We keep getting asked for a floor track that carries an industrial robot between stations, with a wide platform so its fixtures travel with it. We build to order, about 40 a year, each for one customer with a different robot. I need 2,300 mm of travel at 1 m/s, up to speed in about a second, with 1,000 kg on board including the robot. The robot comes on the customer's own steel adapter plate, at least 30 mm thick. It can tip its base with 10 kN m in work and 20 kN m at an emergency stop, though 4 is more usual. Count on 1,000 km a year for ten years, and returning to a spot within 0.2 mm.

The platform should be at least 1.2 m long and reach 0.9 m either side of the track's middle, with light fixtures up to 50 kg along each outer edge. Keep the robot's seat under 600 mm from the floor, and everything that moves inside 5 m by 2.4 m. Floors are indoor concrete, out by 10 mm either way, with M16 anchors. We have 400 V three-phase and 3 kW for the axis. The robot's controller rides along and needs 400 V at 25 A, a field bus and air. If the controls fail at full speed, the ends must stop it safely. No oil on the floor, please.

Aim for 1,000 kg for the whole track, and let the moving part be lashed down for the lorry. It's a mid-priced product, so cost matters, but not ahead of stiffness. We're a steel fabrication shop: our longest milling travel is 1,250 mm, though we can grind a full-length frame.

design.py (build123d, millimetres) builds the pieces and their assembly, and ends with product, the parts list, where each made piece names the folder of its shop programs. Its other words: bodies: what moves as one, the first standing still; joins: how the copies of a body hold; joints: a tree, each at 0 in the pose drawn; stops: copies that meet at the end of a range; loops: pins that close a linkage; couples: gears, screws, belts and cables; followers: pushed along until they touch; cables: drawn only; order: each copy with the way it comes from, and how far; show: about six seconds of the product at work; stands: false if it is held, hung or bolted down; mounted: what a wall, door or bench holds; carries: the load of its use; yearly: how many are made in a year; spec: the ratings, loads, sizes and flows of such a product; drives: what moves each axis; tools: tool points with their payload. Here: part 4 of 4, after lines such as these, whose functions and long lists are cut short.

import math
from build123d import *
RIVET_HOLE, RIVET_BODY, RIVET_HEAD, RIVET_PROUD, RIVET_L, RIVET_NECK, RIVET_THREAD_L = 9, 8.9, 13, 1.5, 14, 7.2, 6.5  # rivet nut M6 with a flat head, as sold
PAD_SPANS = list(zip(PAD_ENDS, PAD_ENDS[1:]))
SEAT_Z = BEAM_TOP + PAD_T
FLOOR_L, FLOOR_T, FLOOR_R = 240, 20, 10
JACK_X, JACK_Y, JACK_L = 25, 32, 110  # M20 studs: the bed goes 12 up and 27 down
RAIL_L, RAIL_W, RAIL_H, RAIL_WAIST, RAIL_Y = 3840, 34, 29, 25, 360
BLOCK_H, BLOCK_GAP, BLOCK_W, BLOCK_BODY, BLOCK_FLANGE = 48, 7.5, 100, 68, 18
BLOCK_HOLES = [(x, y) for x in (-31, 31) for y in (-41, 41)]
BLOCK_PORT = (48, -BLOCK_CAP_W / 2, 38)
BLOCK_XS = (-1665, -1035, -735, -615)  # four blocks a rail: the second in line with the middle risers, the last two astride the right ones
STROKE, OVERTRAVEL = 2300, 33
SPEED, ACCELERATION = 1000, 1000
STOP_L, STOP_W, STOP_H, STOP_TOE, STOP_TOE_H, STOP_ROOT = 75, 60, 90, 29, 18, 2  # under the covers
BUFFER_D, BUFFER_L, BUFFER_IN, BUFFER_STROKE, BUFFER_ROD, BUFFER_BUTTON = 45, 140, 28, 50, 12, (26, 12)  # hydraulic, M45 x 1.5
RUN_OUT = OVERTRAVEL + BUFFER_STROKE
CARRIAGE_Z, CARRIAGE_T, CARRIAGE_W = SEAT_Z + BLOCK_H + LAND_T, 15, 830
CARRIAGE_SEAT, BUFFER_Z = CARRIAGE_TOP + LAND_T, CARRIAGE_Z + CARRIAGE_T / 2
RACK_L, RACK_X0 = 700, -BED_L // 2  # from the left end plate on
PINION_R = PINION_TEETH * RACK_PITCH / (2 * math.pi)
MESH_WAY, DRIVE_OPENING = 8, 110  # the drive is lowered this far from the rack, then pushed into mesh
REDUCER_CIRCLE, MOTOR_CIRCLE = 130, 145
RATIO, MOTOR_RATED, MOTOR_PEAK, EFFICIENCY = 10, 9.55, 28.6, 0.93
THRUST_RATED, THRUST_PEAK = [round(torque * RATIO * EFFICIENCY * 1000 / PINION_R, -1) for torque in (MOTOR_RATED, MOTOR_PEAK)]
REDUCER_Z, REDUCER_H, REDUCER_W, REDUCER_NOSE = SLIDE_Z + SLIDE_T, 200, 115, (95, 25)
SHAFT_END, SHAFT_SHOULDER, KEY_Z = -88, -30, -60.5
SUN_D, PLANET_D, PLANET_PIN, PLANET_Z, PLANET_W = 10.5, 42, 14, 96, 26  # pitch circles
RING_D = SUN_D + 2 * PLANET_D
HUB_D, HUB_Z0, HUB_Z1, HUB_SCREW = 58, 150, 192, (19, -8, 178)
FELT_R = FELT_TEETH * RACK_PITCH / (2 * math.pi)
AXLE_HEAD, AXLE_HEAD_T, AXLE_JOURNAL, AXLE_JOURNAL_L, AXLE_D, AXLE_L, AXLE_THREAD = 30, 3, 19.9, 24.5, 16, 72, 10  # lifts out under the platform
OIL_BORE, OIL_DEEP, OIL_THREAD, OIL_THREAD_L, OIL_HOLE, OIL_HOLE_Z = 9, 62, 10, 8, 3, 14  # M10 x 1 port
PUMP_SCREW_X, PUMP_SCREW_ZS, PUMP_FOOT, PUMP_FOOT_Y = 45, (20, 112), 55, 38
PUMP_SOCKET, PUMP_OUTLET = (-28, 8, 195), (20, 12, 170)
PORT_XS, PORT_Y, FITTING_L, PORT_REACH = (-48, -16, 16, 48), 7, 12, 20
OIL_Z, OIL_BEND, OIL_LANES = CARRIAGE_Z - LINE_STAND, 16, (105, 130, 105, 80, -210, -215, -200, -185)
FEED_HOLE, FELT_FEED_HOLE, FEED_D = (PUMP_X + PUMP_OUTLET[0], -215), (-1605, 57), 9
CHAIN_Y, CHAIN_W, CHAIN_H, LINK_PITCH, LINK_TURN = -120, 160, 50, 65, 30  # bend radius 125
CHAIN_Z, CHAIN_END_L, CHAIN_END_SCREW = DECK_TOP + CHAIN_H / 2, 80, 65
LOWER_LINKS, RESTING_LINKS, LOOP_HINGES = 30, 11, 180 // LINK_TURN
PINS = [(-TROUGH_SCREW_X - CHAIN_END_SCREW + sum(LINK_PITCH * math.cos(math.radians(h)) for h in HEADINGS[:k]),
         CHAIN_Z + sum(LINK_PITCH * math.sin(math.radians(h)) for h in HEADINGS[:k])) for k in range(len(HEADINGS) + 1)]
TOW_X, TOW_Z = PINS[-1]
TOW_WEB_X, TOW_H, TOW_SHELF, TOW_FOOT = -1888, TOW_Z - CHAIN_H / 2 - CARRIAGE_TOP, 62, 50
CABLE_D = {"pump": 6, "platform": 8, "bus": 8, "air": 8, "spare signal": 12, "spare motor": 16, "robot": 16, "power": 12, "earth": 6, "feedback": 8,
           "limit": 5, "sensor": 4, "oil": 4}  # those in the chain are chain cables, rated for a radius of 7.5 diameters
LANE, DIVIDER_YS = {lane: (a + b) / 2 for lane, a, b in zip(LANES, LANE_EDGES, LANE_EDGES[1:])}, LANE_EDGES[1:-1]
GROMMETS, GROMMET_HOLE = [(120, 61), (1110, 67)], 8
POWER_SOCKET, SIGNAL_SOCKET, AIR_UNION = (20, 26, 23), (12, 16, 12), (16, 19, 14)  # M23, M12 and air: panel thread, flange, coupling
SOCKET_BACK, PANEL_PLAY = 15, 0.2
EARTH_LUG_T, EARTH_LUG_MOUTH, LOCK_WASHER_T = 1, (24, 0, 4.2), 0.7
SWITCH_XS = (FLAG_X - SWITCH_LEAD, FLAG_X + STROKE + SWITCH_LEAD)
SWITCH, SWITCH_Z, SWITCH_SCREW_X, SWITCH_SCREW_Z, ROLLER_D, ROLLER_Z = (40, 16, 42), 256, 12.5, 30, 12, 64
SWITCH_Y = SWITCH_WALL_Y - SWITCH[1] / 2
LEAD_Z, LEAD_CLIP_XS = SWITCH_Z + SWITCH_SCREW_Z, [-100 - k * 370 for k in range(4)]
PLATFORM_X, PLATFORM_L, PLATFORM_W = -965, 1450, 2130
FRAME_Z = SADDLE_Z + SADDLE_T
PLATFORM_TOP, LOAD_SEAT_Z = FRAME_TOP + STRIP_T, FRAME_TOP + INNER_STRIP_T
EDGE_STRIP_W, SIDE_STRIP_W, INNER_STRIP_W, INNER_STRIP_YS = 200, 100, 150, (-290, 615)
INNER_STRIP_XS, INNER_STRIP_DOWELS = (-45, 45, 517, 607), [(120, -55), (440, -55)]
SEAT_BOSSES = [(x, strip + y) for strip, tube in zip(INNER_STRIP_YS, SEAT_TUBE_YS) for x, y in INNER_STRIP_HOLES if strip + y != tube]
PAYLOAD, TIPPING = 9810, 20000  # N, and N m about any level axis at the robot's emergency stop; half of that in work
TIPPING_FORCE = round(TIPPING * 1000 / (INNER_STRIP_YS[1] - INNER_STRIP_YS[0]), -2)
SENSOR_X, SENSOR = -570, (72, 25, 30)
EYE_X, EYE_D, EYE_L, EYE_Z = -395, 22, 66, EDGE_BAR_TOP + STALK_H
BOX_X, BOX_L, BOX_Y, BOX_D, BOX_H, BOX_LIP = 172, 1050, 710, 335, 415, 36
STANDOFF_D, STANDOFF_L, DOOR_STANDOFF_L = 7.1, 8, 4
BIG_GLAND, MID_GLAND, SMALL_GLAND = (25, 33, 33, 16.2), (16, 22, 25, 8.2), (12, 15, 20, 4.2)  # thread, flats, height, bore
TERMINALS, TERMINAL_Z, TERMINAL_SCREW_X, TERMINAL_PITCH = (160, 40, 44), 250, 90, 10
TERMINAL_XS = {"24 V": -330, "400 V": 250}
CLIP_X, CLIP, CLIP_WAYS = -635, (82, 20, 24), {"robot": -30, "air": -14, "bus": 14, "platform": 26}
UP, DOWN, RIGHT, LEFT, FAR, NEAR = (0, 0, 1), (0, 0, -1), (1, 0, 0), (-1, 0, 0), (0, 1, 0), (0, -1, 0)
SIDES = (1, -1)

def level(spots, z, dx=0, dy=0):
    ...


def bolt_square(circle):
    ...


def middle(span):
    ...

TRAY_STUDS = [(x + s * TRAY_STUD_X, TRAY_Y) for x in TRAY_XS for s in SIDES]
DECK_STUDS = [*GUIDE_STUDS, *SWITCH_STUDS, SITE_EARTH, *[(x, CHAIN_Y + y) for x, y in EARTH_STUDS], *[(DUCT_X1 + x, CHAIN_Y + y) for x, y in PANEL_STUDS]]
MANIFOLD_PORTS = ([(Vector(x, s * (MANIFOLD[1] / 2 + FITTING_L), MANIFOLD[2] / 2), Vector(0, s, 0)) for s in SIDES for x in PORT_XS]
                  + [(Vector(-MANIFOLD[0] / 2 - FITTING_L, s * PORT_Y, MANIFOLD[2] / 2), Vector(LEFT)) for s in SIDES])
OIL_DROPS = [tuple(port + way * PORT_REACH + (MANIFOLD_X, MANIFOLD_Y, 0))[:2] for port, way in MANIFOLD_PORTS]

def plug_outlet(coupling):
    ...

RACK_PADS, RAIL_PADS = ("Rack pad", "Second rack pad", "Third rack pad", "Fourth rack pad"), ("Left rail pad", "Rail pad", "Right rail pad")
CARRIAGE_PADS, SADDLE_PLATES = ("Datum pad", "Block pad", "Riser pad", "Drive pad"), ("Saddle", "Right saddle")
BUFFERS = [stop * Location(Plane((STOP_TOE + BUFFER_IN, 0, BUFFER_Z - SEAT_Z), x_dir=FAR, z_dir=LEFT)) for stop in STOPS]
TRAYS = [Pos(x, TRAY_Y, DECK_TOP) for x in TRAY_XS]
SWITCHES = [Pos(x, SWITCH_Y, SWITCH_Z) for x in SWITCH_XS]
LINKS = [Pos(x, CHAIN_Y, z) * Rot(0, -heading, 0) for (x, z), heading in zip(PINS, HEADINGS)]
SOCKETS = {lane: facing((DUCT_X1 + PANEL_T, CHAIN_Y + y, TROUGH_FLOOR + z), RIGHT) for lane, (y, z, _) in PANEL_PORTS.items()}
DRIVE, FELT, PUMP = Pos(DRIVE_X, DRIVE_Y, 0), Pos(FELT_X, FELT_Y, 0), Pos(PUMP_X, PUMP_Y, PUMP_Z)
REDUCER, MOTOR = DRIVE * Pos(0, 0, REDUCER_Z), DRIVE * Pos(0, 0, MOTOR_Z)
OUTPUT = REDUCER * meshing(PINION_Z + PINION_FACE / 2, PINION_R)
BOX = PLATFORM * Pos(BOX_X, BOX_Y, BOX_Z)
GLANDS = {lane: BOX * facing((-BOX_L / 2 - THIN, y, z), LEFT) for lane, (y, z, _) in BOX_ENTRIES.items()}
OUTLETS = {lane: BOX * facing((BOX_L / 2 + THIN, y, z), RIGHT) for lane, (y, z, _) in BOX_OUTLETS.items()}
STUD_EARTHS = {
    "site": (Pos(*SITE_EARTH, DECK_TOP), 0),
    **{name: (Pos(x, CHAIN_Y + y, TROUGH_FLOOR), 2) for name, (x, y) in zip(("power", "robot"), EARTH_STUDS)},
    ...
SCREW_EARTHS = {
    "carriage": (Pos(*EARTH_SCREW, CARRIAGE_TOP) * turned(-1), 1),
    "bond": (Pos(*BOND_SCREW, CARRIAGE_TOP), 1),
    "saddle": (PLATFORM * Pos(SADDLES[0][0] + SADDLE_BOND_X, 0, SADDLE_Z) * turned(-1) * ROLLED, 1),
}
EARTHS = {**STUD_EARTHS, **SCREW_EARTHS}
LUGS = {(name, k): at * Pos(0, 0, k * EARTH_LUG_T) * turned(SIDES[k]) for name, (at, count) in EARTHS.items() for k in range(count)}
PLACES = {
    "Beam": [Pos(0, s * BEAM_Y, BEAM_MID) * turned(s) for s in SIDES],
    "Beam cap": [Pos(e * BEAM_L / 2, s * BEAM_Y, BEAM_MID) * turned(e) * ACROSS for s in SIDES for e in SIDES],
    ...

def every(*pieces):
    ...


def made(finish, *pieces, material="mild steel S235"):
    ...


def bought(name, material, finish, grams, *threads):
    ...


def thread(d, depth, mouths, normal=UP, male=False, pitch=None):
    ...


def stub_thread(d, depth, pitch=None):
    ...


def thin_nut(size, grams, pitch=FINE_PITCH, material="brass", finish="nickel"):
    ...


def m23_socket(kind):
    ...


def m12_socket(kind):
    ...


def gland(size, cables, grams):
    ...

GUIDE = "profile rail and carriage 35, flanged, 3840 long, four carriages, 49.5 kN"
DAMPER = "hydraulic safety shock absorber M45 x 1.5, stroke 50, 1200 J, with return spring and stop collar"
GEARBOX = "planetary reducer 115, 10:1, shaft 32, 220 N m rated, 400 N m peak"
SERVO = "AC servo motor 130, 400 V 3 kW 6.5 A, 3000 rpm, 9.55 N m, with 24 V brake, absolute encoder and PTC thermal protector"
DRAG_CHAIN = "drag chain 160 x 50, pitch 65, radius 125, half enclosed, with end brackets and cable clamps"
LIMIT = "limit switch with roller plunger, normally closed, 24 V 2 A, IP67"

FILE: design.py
STANDARD = {
    "Jack stud": "ROD M20x110", "Levelling nut": "ISO4032 M20", "Foot lock nut": "ISO4032 M20", "Datum pin": "ISO2338 10x16",
    "Rail screw": "ISO4762 M8x30", "Rack screw": "ISO4762 M8x35", "Rack dowel": "ISO2338 8x40", "Stop dowel": "ISO2338 16x30",
    "Stop screw": "ISO4762 M10x35", "Cover screw": "ISO7380 M5x10", "End plate screw": "ISO4762 M8x20", "Guide nut": "ISO7040 M6",
    "Duct screw": "ISO7380 M5x12", "Earth nut": "ISO4032 M6", "Earth screw": "ISO4762 M6x10", "Switch screw": "ISO4762 M4x10",
    "Chain screw": "ISO4762 M5x16", "Block screw": "ISO4762 M10x30", "Striker screw": "ISO4762 M6x16", "Carriage dowel": "ISO2338 10x20",
    "Riser screw": "ISO4762 M10x35", "Flag screw": "ISO7380 M5x10", "Manifold screw": "ISO4762 M5x30", "Bracket screw": "ISO4762 M8x20",
    "Pump screw": "ISO4762 M6x16", "Base screw": "ISO4762 M8x25", "Slide washer": "ISO7089 M10", "Slide screw": "ISO4762 M10x40",
    "Adjuster screw": "ISO4762 M8x40", "Push screw": "ISO4017 M8x70", "Push screw nut": "ISO4032 M8", "Hub screw": "ISO4762 M6x25",
    "Reducer screw": "ISO4762 M8x25", "Pinion screw": "ISO4017 M12x35", "Motor screw": "ISO4762 M8x30", "Tray stud": "STUD M6x30",
    "Holder screw": "ISO4762 M8x16", "Saddle dowel": "ISO2338 10x20", "Saddle screw": "ISO4762 M12x30", "Guide bar screw": "ISO4762 M6x35",
    "Post screw": "ISO7380 M6x25", "Sensor screw": "ISO4762 M6x40", "Stalk nut": "ISO7040 M6", "Door standoff": "STANDOFF M4x4",
    "Door screw": "ISO7380 M4x8", "Box screw": "ISO4762 M6x20", "Standoff": "STANDOFF M4x8", "Terminal screw": "ISO7380 M4x10",
    "Clip screw": "ISO4762 M6x40", "Deck stud": "STUD M6x18", "Guard screw": "ISO7380 M5x10", "Panel nut": "ISO7040 M6",
    "Stalk rod": "ROD M6x97", "Tow screw": "ISO4762 M5x10", "Lead clip stud": "STUD M5x12", "Lead clip nut": "ISO7040 M5",
    "Tube clip screw": "ISO7380 M5x12", "Box earth stud": "STUD M6x18", "Shield screw": "ISO7380 M5x25", "Duct earth stud": "STUD M6x18",
}
PIECES = {
    **made("#b9e2f7 paint", "Beam", "Beam cap", "Cross tie", "End tie", "Left deck", "Right deck", "Foot web", "Foot gusset", "Foot seat",
           "Beam gutter", "Deck gutter", "End gutter"),
    **made("#7f8c86 paint", *RACK_PADS, *RAIL_PADS),
    **made("#a79e96 paint", "Floor plate", "Edge tube", "Long tube", "Outer rung", "Long stub", "Short stub", "Saddle rib", "Lashing lug",
           "Edge strip", "Side strip", "Seat boss", "Fixture plate", "Post"),
    **made("#a79e96 paint", "Inner strip", "Seat tube", "Saddle tube", "Side tube", "Middle rung", "Inner rung", "Ported middle rung",
           "Ported inner rung", *SADDLE_PLATES, material="structural steel S355"),
    **made("#a79e96 paint", "Box shell", "Box entry wall", "Box outlet wall", "Box jamb", "Box door", material="steel DC01"),
    **made("black rubber", "Door gasket", material="foam"),
    **made("#f2f765 paint", "Cover", material="steel DC01"),
    **made("#a3eefc paint", "Drip tray", "Tray end", material="steel DC01"),
    **made("#a3eefc paint", "Tray collar"),
    **made("#77737a paint", "Trough", "Chain guide", "Switch bracket", "Socket panel", "Gear guard", material="steel DC01"),
    **made("#b4b1b5 paint", "Duct", material="steel DC01"),
    **made("zinc steel", "Switch flag", material="steel DC01"),
    **made("#f855f2 paint", "End plate"),
    **made("#d2f5dc paint", "Rack end bar"),
    **made("#ccceef paint", "Carriage plate", material="structural steel S355"),
    **made("#ccceef paint", *CARRIAGE_PADS),
    **made("#5c74c4 paint", "Chain bracket"),
    **made("#c9d462 paint", "Drive base"),
    **made("#86b08a paint", "Slide plate"),
    **made("#2a2a2c paint", "Guide bar", "Edge bar", "Sensor stalk", "Pump bracket", "Mesh shield"),
    **made("#d9dca0 paint", "Stop block"),
    **made("zinc steel", "Striker"),
    **made("anodised aluminium", "Riser", material="aluminium 6061-T6"),
    **made("blackened steel", "Adjuster block", "Axle holder"),
    **made("blackened steel", "Pinion spacer", "Pinion retainer", "Felt axle", "Axle sleeve", material="steel C45"),
    **{piece: {"bought": name} for piece, name in STANDARD.items()},
    "Tray nut": {"bought": "DIN466 M6", "finish": "blackened steel"},
    "Rail": bought(GUIDE, "bearing steel", "blackened steel", 24200),
    "Guide block": bought(GUIDE, "bearing steel", "ground steel", 1560, thread(10, BLOCK_FLANGE, level(BLOCK_HOLES, BLOCK_H)), thread(6, 8, [BLOCK_PORT], NEAR)),
    "Rack": bought(f"helical rack module 3, 29 x 29, {RACK_L} long, induction hardened and ground, quality 6", "steel C45", "#e2a0dc paint", 3920),
    "Pinion": bought("helical pinion module 3, 20 teeth, bore 32 N6 with keyway, case hardened and ground, quality 6",
                     "case-hardening steel 16MnCr5", "ground steel", 760),
    "Buffer": bought(DAMPER, "steel", "blackened steel", 1200, thread(BUFFER_D, BUFFER_L, [(0, 0, BUFFER_L)], male=True)),
    "Buffer plunger": bought(DAMPER, "steel", "chrome", 120),
    "Buffer nut": thin_nut(BUFFER_D, 40, material="steel", finish="blackened steel"),
    "Axle nut": thin_nut(AXLE_D, 4, material="steel", finish="zinc steel"),
    "Reducer housing": bought(GEARBOX, "steel", "#6f6a64 paint", 5200, thread(8, 20, level(bolt_square(REDUCER_CIRCLE), 0), DOWN),
                              thread(8, 20, level(bolt_square(MOTOR_CIRCLE), REDUCER_H))),

    "Reducer bearing": bought(GEARBOX, "bearing steel", "ground steel", 370),
    "Reducer input bearing": bought(GEARBOX, "bearing steel", "ground steel", 200),
    "Reducer seal": bought(GEARBOX, "rubber NBR", "black rubber", 20),
    "Reducer output": bought(GEARBOX, "steel", "ground steel", 2300, thread(12, 28, [(0, 0, SHAFT_END)], DOWN)),
    "Reducer circlip": bought(GEARBOX, "spring steel", "blackened steel", 6),
    "Reducer planet": bought(GEARBOX, "steel", "ground steel", 250),
    "Reducer input": bought(GEARBOX, "steel", "ground steel", 800, thread(6, 19, [(HUB_SCREW[0], 1, HUB_SCREW[2])], NEAR)),
    "Motor housing": bought(SERVO, "aluminium", "#7d8794 paint", 3400),
    "Motor stator": bought(SERVO, "electrical steel", "copper", 4600),
    "Motor bearing": bought(SERVO, "bearing steel", "ground steel", 200),
    "Motor brake": bought(SERVO, "steel", "blackened steel", 1500),
    "Motor encoder": bought(SERVO, "aluminium", "black plastic", 150),
    "Encoder cap": bought(SERVO, "aluminium", "white paint", 350),
    "Motor rotor": bought(SERVO, "steel", "ground steel", 3600),
    "Pinion key": bought("parallel key DIN6885 A 10 x 8 x 50, steel C45", "steel C45", "bright steel", 30),
    "Felt gear": bought("felt lubricating gear, module 3, 18 teeth, helical", "felt", "#b03a2e felt", 20),
    "Oil pump": bought("electric oil pump 24 V 20 W, 1.2 l tank, with timer, gauge and level switch", "ABS", "white plastic", 2600,
                       thread(6, 12, [(s * PUMP_SCREW_X, 0, z) for s in SIDES for z in PUMP_SCREW_ZS], FAR)),
    "Oil manifold": bought("metering oil distributor, 9 outlets for 4 mm tube", "brass", "brass", 600),
    "Oil fitting": bought("push-in oil fitting M6, 4 mm tube, straight", "brass", "nickel", 6, stub_thread(6, 5)),
    "Oil elbow": bought("push-in oil elbow M10 x 1, 4 mm tube, swivelling", "brass", "nickel", 16, stub_thread(OIL_THREAD, 6, 1)),
    "Inner chain link": bought(DRAG_CHAIN, "PA6-GF30", "#b4b1b5 plastic", 170),
    "Outer chain link": bought(DRAG_CHAIN, "PA6-GF30", "#b4b1b5 plastic", 150),
    "Chain fixed end": bought(DRAG_CHAIN, "PA6-GF30", "#b4b1b5 plastic", 220),
    "Chain moving end": bought(DRAG_CHAIN, "PA6-GF30", "#55535a plastic", 220),
    "Limit switch": bought(LIMIT, "zinc", "#1c2f66 paint", 150, thread(4, 12, [(s * SWITCH_SCREW_X, SWITCH[1] / 2, SWITCH_SCREW_Z) for s in SIDES], FAR)),
    "Switch plunger": bought(LIMIT, "stainless steel", "stainless steel", 15),
    "Power socket": m23_socket("8 pins"),
    "Robot socket": m23_socket("6 pins"),
    "Outlet": m23_socket("6 female contacts"),
    "Signal socket": m12_socket("A, 8 pins, 30 V 2 A"),
    "Sensor socket": m12_socket("A, 5 pins, 60 V 4 A"),
    "Limit socket": m12_socket("B, 5 pins, 60 V 4 A"),
    "Pump socket": m12_socket("T, 4 pins, 63 V 12 A"),
    "Bus socket": m12_socket("D, 4 pins, 60 V 4 A"),
    "Bus outlet": m12_socket("D, 4 female contacts, 60 V 4 A"),
    "Air union": bought("push-in bulkhead union M16 x 1, 8 mm tube, 10 bar", "brass", "nickel", 25, stub_thread(AIR_UNION[0], SOCKET_BACK, 1)),
    **{piece: thin_nut(POWER_SOCKET[0], 6) for piece in ("Power socket nut", "Outlet nut")},
    **{piece: thin_nut(SIGNAL_SOCKET[0], 3, 1) for piece in ("Signal socket nut", "Bus outlet nut")},
    "Air union nut": thin_nut(AIR_UNION[0], 4, 1),
    "Power plug": bought("angled cable plug M23, 8 pins, 630 V 28 A", "zinc", "#5fa3c4 plastic", 140),
    "Signal plug": bought("angled cable plug M12 A, 8 pins, 30 V 2 A", "PA6", "black plastic", 25),
    "Pump plug": bought("angled cable plug M12 T, 4 pins, 63 V 12 A", "PA6", "black plastic", 25),
    "Supply gland": gland(BIG_GLAND, "9 to 17", 22),
    "Service gland": gland(MID_GLAND, "4.5 to 10", 8),
    "Sensor gland": gland(SMALL_GLAND, "3.5 to 7", 4),
    "Supply gland nut": thin_nut(BIG_GLAND[0], 10),
    "Service gland nut": thin_nut(MID_GLAND[0], 4),
    "Sensor gland nut": thin_nut(SMALL_GLAND[0], 3),
    "Blind grommet": {**bought("blind rubber grommet for a 40 mm hole, 4 mm panel", "rubber", "black rubber", 5), "flexible": True},
    "Grommet": {**bought("rubber grommet for an 8 mm hole, 8 x 5, 1.5 mm panel", "rubber", "black rubber", 0.5), "flexible": True},
    "Earth lug": bought("crimp ring terminal M6, 4-6 mm2, for the earth lead", "copper", "tin", 2),
    "Earth lock washer": bought("toothed lock washer DIN6797 A M6", "spring steel", "zinc steel", 0.3),
    "Box washer": bought("large or penny washer ISO7093 M6, 18 x 1.6, zinc steel", "zinc steel", "zinc steel", 2.8),
    "Rivet nut": bought("blind rivet nut M6, flat head, sheet 0.5-3, steel", "zinc steel", "zinc steel", 4.3,
                        thread(6, RIVET_THREAD_L, [(0, 0, RIVET_THREAD_L - RIVET_L)])),
    **{piece: bought("stand-off cable clip for 4 to 5 mm, M5", "PA6", "black plastic", 2) for piece in ("Lead clip", "Tube clip")},
    "Cable clip": bought("split cable clamp block, one way of 16 and three of 8 mm, M6", "PA6", "black plastic", 35),
    "Terminal rail": bought("terminal blocks, 16 ways, 800 V 32 A, on DIN rail", "PA6", "grey plastic", 320),
    "Work sensor": bought("inductive sensor, flat housing, 24 V PNP", "PBT-GF30", "#3c3c40 plastic", 90),
    "Photo eye": bought("photoelectric sensor, 24 V PNP, M6 mount", "PBT-GF30", "#55555a plastic", 50, thread(6, 14, [(0, 0, 0)], DOWN)),
}
PIECES["Floor plate"]["threads"] = thread(20, FLOOR_T, [(s * JACK_X, JACK_Y, FLOOR_T) for s in SIDES])
PIECES["Stop block"]["threads"] = [*thread(BUFFER_D, BUFFER_IN + 3, [(STOP_TOE, 0, BUFFER_Z - SEAT_Z)], LEFT),
                                   *thread(8, 10, [(STOP_L, 0, BUFFER_Z - SEAT_Z)], RIGHT)]

LINK_NAMES = [f"{'Outer' if k % 2 else 'Inner'} chain link-{k // 2 + 1}" for k in range(len(LINKS))]
# The resting links are hinged like the others, but never leave the deck, and so count with the bed
LINK_BODIES = ["bed" if k < RESTING_LINKS else f"chain link {k}" for k in range(len(LINKS))]
ROLLING = range(RESTING_LINKS, len(LINKS))
GEARBOX_CASE = every("Reducer housing", "Reducer bearing", "Reducer input bearing", "Reducer seal")
SERVO_CASE = every("Motor housing", "Motor stator", "Motor bearing", "Motor brake", "Motor encoder", "Encoder cap")


def earth_copies(name):
    """Lugs, toothed washer and fastener of an earth point, in the order of fitting."""
    fastener, points = ("Earth nut", STUD_EARTHS) if name in STUD_EARTHS else ("Earth screw", SCREW_EARTHS)
    return [*[f"Earth lug-{k}" for k, (point, _) in enumerate(LUGS, 1) if point == name],
            f"Earth lock washer-{list(EARTHS).index(name) + 1}", f"{fastener}-{list(points).index(name) + 1}"]


RIDING_EARTHS = [copy for name in ("box", "shell", "door", *SCREW_EARTHS) for copy in earth_copies(name)]
BUFFER_KS = range(1, len(BUFFERS) + 1)
BODIES = {
    "bed": every("Beam"),
    "carriage": [*GEARBOX_CASE, *SERVO_CASE, *RIDING_EARTHS, "Air union-2", "Air union nut-2", *every(
        "Carriage plate", "Guide block", "Oil fitting", "Block screw", "Striker", "Striker screw", "Carriage dowel", "Riser", "Riser screw",
        "Switch flag", "Flag screw", "Oil manifold", "Manifold screw", "Chain bracket", "Chain moving end", "Pump bracket", "Pump plug",
        "Bracket screw", "Oil pump", "Pump screw", "Drive base", "Base screw", "Slide plate", "Slide washer", "Slide screw", "Adjuster block",
        "Adjuster screw", "Push screw", "Push screw nut", "Reducer screw", "Motor screw", "Power plug", "Signal plug", "Felt axle", "Axle sleeve",
        "Axle holder", "Axle nut", "Holder screw", "Oil elbow", "Edge tube", "Side tube", "Long tube", "Middle rung", "Inner rung", "Outer rung",
        "Long stub", "Short stub", *SADDLE_PLATES, "Saddle rib", "Lashing lug", "Saddle dowel", "Saddle screw", "Edge strip", "Side strip", "Inner strip",
        "Fixture plate", "Guide bar", "Guide bar screw", "Post", "Post screw", "Edge bar", "Work sensor", "Sensor screw", "Sensor stalk", "Stalk nut",
        "Photo eye", "Box shell", "Box entry wall", "Box outlet wall", "Box door", "Door standoff", "Door screw", "Box screw", "Standoff",
        "Terminal rail", "Terminal screw", "Supply gland", "Supply gland nut", "Sensor gland", "Sensor gland nut", "Cable clip", "Clip screw",
        "Gear guard", "Guard screw", "Tow screw", "Tube clip", "Tube clip screw", "Rivet nut", "Stalk rod", "Box earth stud", "Outlet", "Outlet nut",
        "Mesh shield", "Shield screw", "Box washer", "Seat tube", "Ported middle rung", "Ported inner rung", "Box jamb", "Door gasket",
        "Bus outlet", "Bus outlet nut", "Service gland", "Service gland nut", "Saddle tube", "Seat boss", *CARRIAGE_PADS)],
    "pinion": every("Pinion", "Reducer output", "Reducer circlip", "Pinion key", "Pinion spacer", "Pinion retainer", "Pinion screw"),
    "rotor": every("Motor rotor", "Reducer input", "Hub screw"),
    "felt gear": every("Felt gear"),
    **{f"planet {k}": [f"Reducer planet-{k}"] for k in (1, 2, 3)},
    **{f"plunger {k}": [f"Switch plunger-{k}"] for k in (1, 2)},
    **{f"buffer {k}": [f"Buffer plunger-{k}"] for k in BUFFER_KS},
    **{LINK_BODIES[k]: [LINK_NAMES[k]] for k in ROLLING},
}


def shared(copies, hosts, how):
    """Joins the copies to the hosts, dealt out evenly and in order."""
    return [[copy, hosts[k * len(hosts) // len(copies)], how] for k, copy in enumerate(copies)]


def welded(piece, *host_lists):
    return [join for hosts in host_lists for join in shared(every(piece), hosts, "weld")]


RIVETED_TUBES = [*["Edge tube-1"] * 8, "Long tube-1", "Long stub-2", *["Outer rung-1"] * 2, *["Outer rung-2"] * 2, "Long stub-1", "Short stub-1"]
# Bed, carriage and platform are MIG welded in jigs; pads and strips are stitched, the pads welded fully under the stops;
# deck and gutters are stitched and their seams sealed, up to the beams' walls, as are the joints between pads. Box and trays are TIG welded tight.
# Each weldment is stress relieved by vibration and straightened, then machined as one
JOINS = [
    *[join for piece in ("Cross tie", "End tie", "Left deck", "Right deck") for join in welded(piece, ["Beam-1"], ["Beam-2"])],
    *[join for piece in ("Beam cap", "Foot web", "Foot gusset") for join in welded(piece, every("Beam"))],
    *welded("Foot web", every("Foot seat")), *welded("Foot gusset", every("Foot seat")),
    *shared(every(*RACK_PADS), ["Beam-1"], "weld"), *shared(every(*RAIL_PADS), ["Beam-2"], "weld"),
    *welded("Beam gutter", every("Beam")), *welded("Deck gutter", ["Left deck-1"], ["Right deck-1"]),
    *welded("End gutter", ["Right deck-1"]),
    *shared(every(*CARRIAGE_PADS), ["Carriage plate-1"], "weld"),
    *[[stud, "Right deck-1" if x > 0 else "Left deck-1", "press"] for stud, (x, _) in zip(every("Deck stud", "Tray stud"), DECK_STUDS + TRAY_STUDS)],
    *welded("Tray end", every("Drip tray")), *welded("Tray collar", every("Drip tray")),
    *[join for piece in ("Edge tube", "Long tube", "Saddle tube", "Seat tube") for join in welded(piece, ["Side tube-1"], ["Side tube-2"])],
    *[join for piece in ("Middle rung", "Ported middle rung", *SADDLE_PLATES) for join in welded(piece, ["Seat tube-1"], ["Saddle tube-1"])],
    *[join for piece in ("Inner rung", "Ported inner rung") for join in welded(piece, ["Saddle tube-1", "Seat tube-1"], ["Seat tube-2", "Long tube-1"])],
    # The heavy rungs are welded all round at their ends, with the flare grooves filled flush, and along both sides to the saddle under them;
    # the right saddle's tabs are welded likewise to the tubes that cross them
    *[join for piece in ("Middle rung", "Inner rung") for join in welded(piece, ["Saddle-2"])],
    *[join for piece in ("Ported middle rung", "Ported inner rung") for join in welded(piece, ["Right saddle-1"])],
    *welded("Outer rung", ["Seat tube-2", "Long tube-1"], every("Edge tube")),
    *welded("Long stub", ["Side tube-2"], every("Outer rung")[0::2]), *welded("Short stub", ["Side tube-1"], every("Outer rung")[1::2]),
    *welded("Saddle rib", every(*SADDLE_PLATES), ["Seat tube-1", "Saddle tube-1"] * 3), *welded("Lashing lug", every(*SADDLE_PLATES)[1:]),
    *welded("Edge strip", every("Edge tube"), ["Side tube-1"], ["Side tube-2"]), *welded("Side strip", every("Side tube")),
    *welded("Inner strip", every("Seat tube"), every("Inner rung")[::-1], every("Ported inner rung")[::-1]),
    *welded("Seat boss", every("Inner strip")),
    *welded("Fixture plate", ["Long tube-1"], ["Inner strip-1"], ["Edge strip-2"]),
    *welded("Box entry wall", ["Box shell-1"]), *welded("Box outlet wall", ["Box shell-1"]),
    *welded("Box jamb", ["Box shell-1"], ["Box outlet wall-1", "Box entry wall-1"]),
    *[[pin, pad, "press"] for piece in ("Datum pin", "Rack dowel") for pin, at in zip(every(piece), PLACES[piece])
      for pad, span in zip(every(*RACK_PADS), PAD_SPANS) if span[0] < at.position.X < span[1]],
    *shared(every("Stop dowel"), every("Fourth rack pad", "Right rail pad", "Rack pad", "Left rail pad"), "press"),
    *shared(every("Carriage dowel"), ["Carriage plate-1"], "press"), *shared(every("Saddle dowel"), ["Saddle-1", "Right saddle-1"], "press"),
    ["Pinion-1", "Reducer output-1", "press"],
    # Standoffs and studs, the deck's too, are clinched
    *shared(every("Standoff") + every("Door standoff")[:-2] + every("Box earth stud")[:2], ["Box shell-1"], "press"),
    *shared(every("Door standoff")[-2:], every("Box jamb"), "press"), *shared(every("Lead clip stud"), ["Chain guide-1"], "press"),
    ["Box earth stud-3", "Box door-1", "press"], ["Duct earth stud-1", "Duct-1", "press"],
    *shared(every("Rivet nut"), RIVETED_TUBES, "crimp"),  # set blind: the neck folds to a collar behind the wall
    ["Motor rotor-1", "Reducer input-1", "clamp"],
    *shared(every("Power plug", "Signal plug", "Pump plug"), ["Motor housing-1", "Encoder cap-1", "Oil pump-1"], "press"),  # held by screw rings
]


def link_bend(k, rolled):
    """The angle at pivot k once so many links have left the deck."""
    return LINK_TURN * (0 <= k + rolled - LOWER_LINKS < LOOP_HINGES)


def upright_hinge(name, on, at):
    return {"name": name, "type": "hinge", "on": on, "moves": name, "at": list(at.position), "axis": UP}


def chain_pivot(k):
    return {"name": f"chain pivot {k}", "type": "hinge", "on": LINK_BODIES[k - 1], "moves": LINK_BODIES[k], "at": list(LINKS[k].position), "axis": FAR}


JOINTS = [
    # The controller keeps to the stroke; the limit switches open within 10 mm beyond it, and the buffers, met at the overtravel, take what speed is left.
    {"name": "travel", "type": "slide", "on": "bed", "moves": "carriage", "at": [BLOCK_XS[1], RAIL_Y, CARRIAGE_Z], "axis": RIGHT,
     "range": [-RUN_OUT, STROKE + RUN_OUT]},
    upright_hinge("pinion", "carriage", REDUCER), upright_hinge("rotor", "carriage", MOTOR), upright_hinge("felt gear", "carriage", PLACES["Felt gear"][0]),
    *[upright_hinge(f"planet {k}", "pinion", at) for k, at in enumerate(PLACES["Reducer planet"], 1)],
    *[{"name": f"plunger {k}", "type": "slide", "on": "bed", "moves": f"plunger {k}", "at": list(at.position), "axis": UP, "range": [-6, 0]}
      for k, at in enumerate(SWITCHES, 1)],
    *[{"name": f"buffer {k}", "type": "slide", "on": "bed", "moves": f"buffer {k}", "at": list(at.position), "axis": list(at.z_axis.direction),
       "range": [-BUFFER_STROKE - 1, 0]} for k, at in enumerate(BUFFERS, 1)],
    {**chain_pivot(ROLLING[0]), "slack": True},
    *[{**chain_pivot(k), "range": [-link_bend(k, 0) - 2, LINK_TURN - link_bend(k, 0) + 2], "limp": True} for k in ROLLING[1:]],
]
COUPLES = [
    {"follows": "pinion", "drive": "travel", "ratio": math.degrees(1 / PINION_R), "between": ["Pinion-1", "Rack-1"]},
    {"follows": "felt gear", "drive": "travel", "ratio": math.degrees(1 / FELT_R), "between": ["Felt gear-1", "Rack-1"]},
    {"follows": "rotor", "drive": "pinion", "ratio": RATIO, "between": ["Reducer input-1", "Reducer output-1"], "unit": True},
    *[{"follows": f"planet {k}", "drive": "pinion", "ratio": -RING_D / PLANET_D, "between": [f"Reducer planet-{k}", "Reducer output-1"], "unit": True}
      for k in (1, 2, 3)],
]


def route(body, radius, *corners):
    """A run of cable from corner to corner, with bends of that radius."""
    points = [Vector(c) for c in corners]
    ways = [(b - a).normalized() for a, b in zip(points, points[1:])]
    run = [(points[0], ways[0])]
    for corner, before, after in zip(points[1:], ways, ways[1:]):
        reach = radius * math.tan(math.radians(before.get_angle(after)) / 2)
        run += [(corner - before * reach, before), (corner + after * reach, after)]
    return [[body, list(point), list(way)] for point, way in [*run, (points[-1], ways[-1])]]


def square_route(body, radius, start, *moves):
    """The same, one axis at a time: each move is an axis and where it ends."""
    corners = [list(start)]
    for axis, value in moves:
        corners.append([value if name == axis else old for name, old in zip("xyz", corners[-1])])
    return route(body, radius, *corners)


def spot_on(at, point):
    return (at * Pos(*point)).position


def chain_exit(lane):
    return TOW_X + CHAIN_END_L, CHAIN_Y + LANE[lane], TOW_Z


def socket_back(lane, ports=SOCKETS):
    return spot_on(ports[lane], (0, 0, -SOCKET_BACK))


def through_chain(lane, start):
    """Along the duct, and through every link."""
    y = CHAIN_Y + LANE[lane]
    links = [[body, list(spot_on(at, (LINK_PITCH / 2, LANE[lane], 0))), list(at.x_axis.direction)] for body, at in zip(LINK_BODIES, LINKS)]
    return route("bed", 60, start, start - (20, 0, 0), (start.X - 90, y, CHAIN_Z), (PINS[0][0] + CHAIN_END_L, y, CHAIN_Z)) + links


def to_plug(lane, plug, coupling):
    end = spot_on(plug, plug_outlet(coupling))
    return through_chain(lane, socket_back(lane)) + square_route("carriage", 6 * CABLE_D[lane], chain_exit(lane), *zip("xyz", end))


def terminal(volts, way):
    x = TERMINAL_XS[volts] + (way + 0.5) * TERMINAL_PITCH - TERMINALS[0] / 2
    return spot_on(BOX, (x, STANDOFF_L + TERMINALS[1] / 2, TERMINAL_Z + TERMINALS[2] / 2))


def to_box(lane, end):
    """From the socket panel through the chain, under the platform and through its gland, to a terminal or straight on to an outlet."""
    (_, y, z), entry = chain_exit(lane), GLANDS[lane].position
    x, low = PLATFORM_X + CLIP_X + CLIP_WAYS[lane], FRAME_Z - CLIP[2] / 2
    inside = [(end.X, entry.Y, entry.Z), (end.X, end.Y, entry.Z)] if end.Z < entry.Z - 1 else []
    return through_chain(lane, socket_back(lane)) + route(
        "carriage", 5 * CABLE_D[lane], chain_exit(lane), (TOW_WEB_X + 30, y, z), (TOW_WEB_X + 130, y, low), (x, y, low), (x, entry.Y, low),
        (entry.X - 190, entry.Y, low), (entry.X - 60, entry.Y, entry.Z), *inside, end)


def sensor_lead(start, name, way):
    entry = GLANDS[name].position
    return square_route("carriage", 16, start, ("y", PLATFORM_W / 2 + 20), ("z", entry.Z), ("x", entry.X - 100), ("y", entry.Y),
                        *zip("xyz", terminal("24 V", way)))


def limit_lead(switch_x, grommet):
    start, socket = Vector(switch_x + SWITCH[0] / 2, SWITCH_Y, LEAD_Z), socket_back("limit")
    x, y, z = grommet[0], CHAIN_Y + grommet[1], CHAIN_Z + 8
    return route("bed", 17, start, (x - 50, start.Y, LEAD_Z), (x, y, LEAD_Z), (x, y, z),
                 (socket.X - 60, y, z), (socket.X - 20, y + 2, socket.Z), (socket.X, y + 2, socket.Z))


def earth_leads():
    def lug(name, k=0):
        return spot_on(LUGS[name, k], EARTH_LUG_MOUTH)

    def from_socket(lane, dy):
        socket = socket_back(lane) + (0, dy, -7)
        return route("bed", 20, lug(lane), lug(lane) + (14, 0, 0), socket - (14, 0, 0), socket)

    (x, y, z), rail = chain_exit("earth"), terminal("400 V", 0)
    return [from_socket("power", 6), from_socket("robot", -7),
            through_chain("earth", lug("power", 1)) + route("carriage", 22, (x, y, z), (x + 18, y, z), lug("carriage") - (24, 0, 0), lug("carriage")),
            route("carriage", 18, lug("bond"), lug("bond") + (12, 0, 0), lug("saddle") - (12, 0, 0), lug("saddle")),
            route("carriage", 18, lug("box"), lug("box") + (12, 0, 0), (rail.X, rail.Y, lug("box").Z), rail),
            # Duct and door each have a loop of slack, so that they come off with the lead on
            square_route("bed", 18, lug("robot", 1), ("x", lug("duct").X - 300), ("z", lug("duct").Z), ("x", lug("duct").X)),
            square_route("carriage", 60, lug("shell"), ("z", lug("door").Z - 200), ("y", lug("door").Y), ("z", lug("door").Z))]


def oil_tubes():
    """Each leaves the manifold, drops through the carriage plate, and runs under it."""
    ports = [spot_on(PLACES["Oil manifold"][0], port) for port, _ in MANIFOLD_PORTS]
    *to_blocks, to_felt, to_pump = [[port, Vector(x, y, port.Z), Vector(x, y, OIL_Z)] for port, (x, y) in zip(ports, OIL_DROPS)]
    elbow, pump = spot_on(PLACES["Oil elbow"][0], (20, 0, FITTING_L)), spot_on(PUMP, PUMP_OUTLET)

    def up_through(drop, hole, z):
        return [*drop, (hole[0], drop[-1].Y, OIL_Z), (*hole, OIL_Z), (*hole, z)]

    runs = [[*up_through(to_pump, FEED_HOLE, pump.Z), pump], [*up_through(to_felt, FELT_FEED_HOLE, elbow.Z), (FELT_FEED_HOLE[0], elbow.Y, elbow.Z), elbow]]
    for drop, fitting, lane in zip(to_blocks, PLACES["Oil fitting"], OIL_LANES):
        end, level_from, rise_from = [spot_on(fitting, (0, 0, FITTING_L + back)) for back in (0, 60, 80)]
        jog = [(drop[-1].X, lane, OIL_Z), (end.X, lane, OIL_Z)]
        runs.append([*drop, *jog, (end.X, rise_from.Y, OIL_Z), level_from, end])
    return [route("carriage", OIL_BEND, *run) for run in runs]


def cable(kind, through, finish="black rubber"):
    return {"d": CABLE_D[kind], "finish": finish, "through": through}


def put(copies, way=UP, travel=300):
    return {"put": every(copies) if isinstance(copies, str) else copies, "from": way, "travel": travel}


def from_both_sides(piece, way=FAR, travel=100):
    copies = every(piece)
    return [put(copies[:len(copies) // 2], way, travel), put(copies[len(copies) // 2:], [-v for v in way], travel)]


def from_above(*pieces):
    return [put(piece) for piece in pieces]


def from_below(*pieces):
    return [put(piece, DOWN, 150) for piece in pieces]


def through_door(copies, dx):
    return {"put": copies, "path": [[dx, 0, 0], [0, 0, -100], [0, BOX_D, 0]]}


def earthed(*names):
    return [put([copy], list(EARTHS[name][0].z_axis.direction), 25) for name in names for copy in earth_copies(name)]


def into_mesh(group):
    return {"put": [group], "path": [[0, -MESH_WAY, 0], [0, 0, 300]]}


# Cap screws are of class 10.9; those in rivet nuts and cable clips get 5 N m. The jack studs and all screws that ride on the carriage go in with thread locker.
ORDER = [
    *[{"group": deck.lower(), "steps": [
        {"put": every(deck)}, put([stud for stud, (x, _) in zip(every("Deck stud", "Tray stud"), DECK_STUDS + TRAY_STUDS) if end * x > 0], DOWN, 40)]}
      for deck, end in (("Left deck", -1), ("Right deck", 1))],
    {"group": "bed frame", "steps": [
        {"put": ["Beam-1"]}, put(every("Cross tie", "End tie"), NEAR), put(["Beam-2"], NEAR),
        put(every("Beam cap")[0::2], RIGHT), put(every("Beam cap")[1::2], LEFT), *from_below("Foot web", "Foot gusset", "Foot seat"),
        *from_above(["@left deck"], ["@right deck"], "Deck gutter", "End gutter", *[[pad] for pad in every(*RACK_PADS, *RAIL_PADS)], "Beam gutter")]},
    *[{"group": f"seat {k}", "steps": [
        {"put": [f"Inner strip-{k}"]}, put([boss for boss, (_, y) in zip(every("Seat boss"), SEAT_BOSSES) if y * strip > 0], DOWN, 40)]}
      for k, strip in enumerate(INNER_STRIP_YS, 1)],
    {"group": "platform frame", "steps": [
        {"put": ["Side tube-1"]}, put(every("Edge tube", "Long tube", "Saddle tube", "Seat tube")), put(["Side tube-2"]),
        put(every("Middle rung", "Ported middle rung", "Inner rung", "Ported inner rung", "Outer rung")),
        put(every("Long stub", "Short stub")), *from_below(*SADDLE_PLATES, "Lashing lug"),
        *from_above("Saddle rib", "Edge strip", "Side strip", ["@seat 1", "@seat 2"], "Fixture plate"), put("Saddle dowel", DOWN, 30),
        put(every("Rivet nut")[:8], FAR, 40), put(every("Rivet nut")[8:10], UP, 40), put(every("Rivet nut")[10:], DOWN, 40)]},
    {"group": "box", "steps": [
        {"put": ["Box shell-1"]}, put(every("Standoff") + every("Door standoff")[:-2] + every("Box earth stud")[:2], NEAR, 40),
        put("Box jamb", FAR), put(every("Door standoff")[-2:], NEAR, 40), put("Box entry wall", LEFT), put("Box outlet wall", RIGHT),
        put("Terminal rail", FAR, 400), put("Terminal screw", FAR, 400), *earthed("box", "shell"),
        put(every("Supply gland", "Service gland", "Sensor gland"), LEFT, 40), through_door(every("Supply gland nut", "Service gland nut", "Sensor gland nut"), 80),
        put([*every("Outlet", "Bus outlet"), "Air union-2"], RIGHT, 40), through_door([*every("Outlet nut", "Bus outlet nut"), "Air union nut-2"], -80)]},
    {"group": "door", "steps": [{"put": every("Box door")}, put(["Box earth stud-3"], FAR, 40), *earthed("door")]},
    {"group": "duct", "steps": [{"put": every("Duct")}, put("Duct earth stud", UP, 40), *earthed("duct"), put("Grommet")]},
    {"group": "far guide", "steps": [
        {"put": ["Chain guide-1"]}, put("Lead clip stud", NEAR, 30), put("Lead clip", FAR, 60), put("Lead clip nut", FAR, 60)]},
    *[{"group": f"tray {k}", "steps": [
        {"put": [f"Drip tray-{k}"]}, put([f"Tray collar-{2 * k - 1}", f"Tray collar-{2 * k}"]),
        put([f"Tray end-{2 * k - 1}"], RIGHT), put([f"Tray end-{2 * k}"], LEFT)]} for k in range(1, len(TRAYS) + 1)],
    *[{"group": f"damper {k}", "steps": [{"put": [f"Buffer-{k}", f"Buffer plunger-{k}"]}, put([f"Buffer nut-{k}"], list(-at.z_axis.direction), 40)]}
      for k, at in enumerate(BUFFERS, 1)],
    {"group": "carriage", "steps": [
        {"put": ["Carriage plate-1"]}, *from_below("Datum pad", "Block pad"),
        *from_above("Riser pad", "Drive pad", "Carriage dowel", "Riser", "Oil manifold", "Manifold screw"),
        *from_both_sides("Striker", RIGHT, 200), *from_both_sides("Striker screw", RIGHT, 200),
        *from_below("Riser screw", "Switch flag", "Flag screw", "Gear guard", "Guard screw", "Mesh shield", "Shield screw", "Tube clip", "Tube clip screw")]},
    {"group": "gear unit", "steps": [
        {"put": GEARBOX_CASE + every("Reducer output", "Reducer circlip", "Reducer planet", "Reducer input")},
        put("Hub screw", NEAR, 100),  # comes with the reducer, and is tightened through the housing once the motor is in
        *from_below("Slide plate", "Reducer screw", "Pinion spacer"), put("Pinion key", list(OUTPUT.x_axis.direction), 120),
        *from_below("Pinion", "Pinion retainer", "Pinion screw")]},  # pinion screw: 40 N m
    {"group": "push screw", "steps": [{"put": every("Push screw")}, put("Push screw nut", FAR, 60)]},
    {"group": "oiler", "steps": [{"put": ["Felt axle-1"]}, *from_above("Felt gear", "Axle sleeve", "Axle holder", "Axle nut", "Oil elbow")]},
    {"group": "pump", "steps": [{"put": ["Pump bracket-1"]}, put("Oil pump", NEAR), put("Pump screw", FAR)]},
    {"group": "sockets", "steps": [
        {"put": ["Socket panel-1"]}, put(every("Signal socket", "Limit socket", "Pump socket", "Sensor socket", "Bus socket"), RIGHT, 60),
        put("Signal socket nut", LEFT, 60), put([*every("Power socket", "Robot socket"), "Air union-1"], RIGHT, 60),
        put([*every("Power socket nut"), "Air union nut-1"], LEFT, 60)]},
    {"put": every("Floor plate")}, *from_above("Jack stud", "Levelling nut", ["@bed frame"], "Foot lock nut"),
    *from_above("Datum pin", "Rail", "Rail screw", *[[rack] for rack in every("Rack")], "Rack end bar", "Rack screw", "Rack dowel"),
    put("Guide block", LEFT, 1600), *from_both_sides("Oil fitting", NEAR),
    {"put": [f"@tray {k}" for k in range(1, len(TRAYS) + 1)], "path": [[0, 0, 35], [0, -40, 0], [0, 0, 300]]}, put("Tray nut"),
    *from_above("Trough", "Blind grommet", ["@sockets"], "Panel nut"), *earthed("site", "power", "robot"),
    *from_above(["@far guide"], ["Chain guide-2"], "Switch bracket", "Guide nut"),
    put(["Chain fixed end-1", *LINK_NAMES, "Chain moving end-1"]), *from_above("Chain screw", ["@duct"], "Duct screw"),
    put(every("Limit switch", "Switch plunger")), put("Switch screw", FAR, 40),
    {"put": ["@carriage"], "path": [[0, 0, 20], [60, 0, 0], [0, 0, 300]]}, *from_above("Block screw", "Stop dowel", "Stop block", "Stop screw"),
    *[put([f"@damper {k}"], list(at.z_axis.direction), BUFFER_IN + 3) for k, at in enumerate(BUFFERS, 1)],
    put("Chain bracket", RIGHT, 100), *from_above(every("Bracket screw")[:3], "Tow screw"),
    *earthed("carriage", "bond"),
    *from_above("Drive base", "Base screw"), into_mesh("@gear unit"), *from_above("Slide washer", "Slide screw", "Adjuster block", "Adjuster screw"),
    put(["@push screw"], NEAR, 80), put(SERVO_CASE + ["Motor rotor-1"]), put("Motor screw"),
    into_mesh("@oiler"), put("Holder screw"),
    put("Cover"), *from_both_sides("Cover screw"),
    put(["End plate-1"], RIGHT), put(["End plate-2"], LEFT), *from_both_sides("End plate screw", RIGHT),  # with sealant on the ends of pads, rack, end bar and stops
    *from_above(["@pump"], every("Bracket screw")[3:]), put(["Power plug-1", "Signal plug-1"], NEAR, 60), put("Pump plug", FAR, 60),
    put(["@platform frame"], UP, 500), *from_above("Saddle screw", "Guide bar", "Guide bar screw"), *earthed("saddle"),
    put("Post", FAR), put(every("Post screw")[:8], FAR), put("Edge bar"), put(every("Post screw")[8:], FAR),
    {"group": "eye", "steps": [{"put": every("Photo eye")}, put("Stalk rod", DOWN, 30)]},
    *from_above("Work sensor", "Sensor screw", "Sensor stalk", ["@eye"]), put("Stalk nut", DOWN, 25),
    put("Cable clip", DOWN, 20), {"put": every("Clip screw"), "path": [[0, 0, -45], [30, -120, 0], [0, 0, 300]]},
    put(["@box"], FAR, 500), put("Box washer", DOWN, 60), put("Box screw", DOWN, 60),
    put("Door gasket", FAR), put(["@door"], FAR), put("Door screw", FAR),
]


def run_time(s, length):
    """Seconds to reach s on a run of that length, from rest to rest."""
    ramp = SPEED ** 2 / (2 * ACCELERATION)
    if s > length / 2:
        return 2 * run_time(length / 2, length) - run_time(length - s, length)
    return math.sqrt(2 * s / ACCELERATION) if s < ramp else (s + ramp) / SPEED


def shuttle():
    """Out and back at full speed. Each two pitches of travel take one link off the deck and lay one into the upper run."""
    stride = 2 * LINK_PITCH
    count = STROKE // stride
    stations = [*range(count), *range(count, -1, -1)]
    for a, b in zip(stations, stations[1:]):
        pivots = {f"chain pivot {k}": link_bend(k, b) - link_bend(k, 0) for k in ROLLING if not (link_bend(k, a) and link_bend(k, b))}
        seconds = abs(run_time(b * stride, count * stride) - run_time(a * stride, count * stride))
        yield {"move": {"travel": b * stride, **pivots}, "seconds": round(seconds, 2), "steady": True}


product = {
    "name": "Robot floor track with lattice platform",
    "yearly": 40,
    "pieces": PIECES,
    "bodies": BODIES,
    "joins": JOINS,
    "joints": JOINTS,
    "couples": COUPLES,
    "loops": [{"between": [LINK_BODIES[-1], "carriage"], "at": [TOW_X, CHAIN_Y, TOW_Z], "axis": FAR}],
    "stops": [{"joint": "travel", "at": -RUN_OUT, "between": ["Striker-3", "Buffer-3"]},
              {"joint": "travel", "at": STROKE + RUN_OUT, "between": ["Striker-1", "Buffer-1"]}],
    "followers": [*[{"joint": f"plunger {k}", "between": [f"Switch plunger-{k}", "Switch flag-1"], "toward": 1} for k in (1, 2)],
                  *[{"joint": f"buffer {k}", "between": [f"Buffer plunger-{k}", f"Striker-{k}"], "toward": 1} for k in BUFFER_KS]],
    "drives": [{"joint": "travel", "by": ["Motor stator-1", "Motor rotor-1"], "rated": THRUST_RATED, "peak": THRUST_PEAK, "speed": SPEED, "brake": True}],
    # The robot's adapter plate, 30 thick at least, is screwed to all four groups of threads.
    # The payload stands on both inner strips, with its centre between the rails; the tool point is the platform's middle, in their plane.
    "tools": [{"on": "Inner strip-1", "at": [PLATFORM_X, 0, LOAD_SEAT_Z], "payload_kg": 1000}],

    # The cabinet (isolator, servo drive, braking resistor, 24 V supply, PLC, safety relay, stop button) stands apart and plugs into the socket panel.
    # Rails: 400 V three-phase from the servo drive, 6.5 A rated and 20 A peak; 24 V from the cabinet's supply, 5 A;
    # 400 V three-phase, 25 A (17 kVA), behind the isolator, a breaker and a residual-current device, for the robot's controller on the platform.
    # Motor and its 24 V 0.8 A brake: drive output and brake output, 8-pin M23 socket, "power" cable 4 x 2.5 + 2 x 1 mm2, M23 plug.
    # Encoder and the winding's PTC, which trips the drive: the drive's feedback input, 8-pin M12 A socket, "feedback" cable, M12 A plug.
    # Oil pump, 0.8 A, and its level switch: PLC output and input, M12 T socket, "pump" cable, M12 T plug.
    # Limit switches, normally closed: the drive's two overtravel inputs, M12 B socket, "limit" leads.
    # Robot: 6-pin M23 socket, "robot" cable 5 x 6 mm2, the 400 V terminal rail, the box's M23 outlet.
    # Its field bus, which also carries the safe stop: M12 D socket, screened "bus" cable, M12 D outlet. Its air, 6 bar: union, "air" hose, union.
    # Earth, 6 mm2: the site's conductor and both M23 sockets each go to a stud on the deck; leads go on to the duct, and through the chain to
    # carriage and platform; the box's stud goes to the "robot" cable's earth core, and a lead joins the door to the shell.
    # No two sockets of the panel share both coding and number of pins, so no plug fits another's socket.
    # The track works inside a fence whose gate is wired like the stop button.
    # The stop button opens both channels of the safety relay: the drive brakes, its torque is cut, the motor's brake drops in, and the robot stops.
    "cables": [
        cable("power", to_plug("power", PLACES["Power plug"][0], POWER_SOCKET[2])),
        cable("feedback", to_plug("feedback", PLACES["Signal plug"][0], SIGNAL_SOCKET[2])),
        cable("pump", to_plug("pump", PLACES["Pump plug"][0], SIGNAL_SOCKET[2]), "grey rubber"),
        cable("platform", to_box("platform", terminal("24 V", 2)), "grey rubber"),
        cable("robot", to_box("robot", terminal("400 V", 3))),
        cable("robot", square_route("carriage", 80, socket_back("robot", OUTLETS), *zip("xyz", terminal("400 V", 13)))),
        cable("bus", to_box("bus", socket_back("bus", OUTLETS)), "grey rubber"),
        cable("air", to_box("air", socket_back("air", OUTLETS)), "grey plastic"),
        cable("sensor", sensor_lead(spot_on(PLACES["Work sensor"][0], (0, SENSOR[1] / 2, SENSOR[2] / 2)), "work sensor", 7)),
        cable("sensor", sensor_lead(spot_on(PLACES["Photo eye"][0], (0, EYE_D / 2 + 3, 10)), "photo eye", 10)),
        *[cable("limit", limit_lead(*lead)) for lead in zip(SWITCH_XS, GROMMETS)],
        *[cable("earth", lead, "#9db82e rubber") for lead in earth_leads()],
        *[cable("oil", tube, "white plastic") for tube in oil_tubes()],
    ],
    "order": ORDER,
    "show": list(shuttle()),
    "carries": [{"on": every("Inner strip"), "newtons": PAYLOAD}],
    "stands": False,
    "mounted": every("Floor plate"),
    "spec": {"grams": 1000000, "volts": 400, "watts": 3000, "size": [None, PLATFORM_W, None],
             "work": [{"drive": "travel", "by": "motor", "out": "travel", "travel": STROKE, "newtons": 1950, "rated": THRUST_RATED}],
             "loads": [{"on": "Inner strip-2", "newtons": TIPPING_FORCE + s * PAYLOAD / 2, "way": way,
                        "at": [PLATFORM_X + middle(INNER_STRIP_XS[1:3]), INNER_STRIP_YS[1], LOAD_SEAT_Z]} for s, way in zip(SIDES, (DOWN, UP))],
             "flows": [{"of": "oil", "bar": 1, "bore": OIL_HOLE, "in": list(spot_on(PLACES["Oil elbow"][0], (FITTING_L, 0, FITTING_L))),
                        "out": list(spot_on(PLACES["Felt axle"][0], (0, AXLE_JOURNAL / 2 - 1, OIL_HOLE_Z)))}]},
}
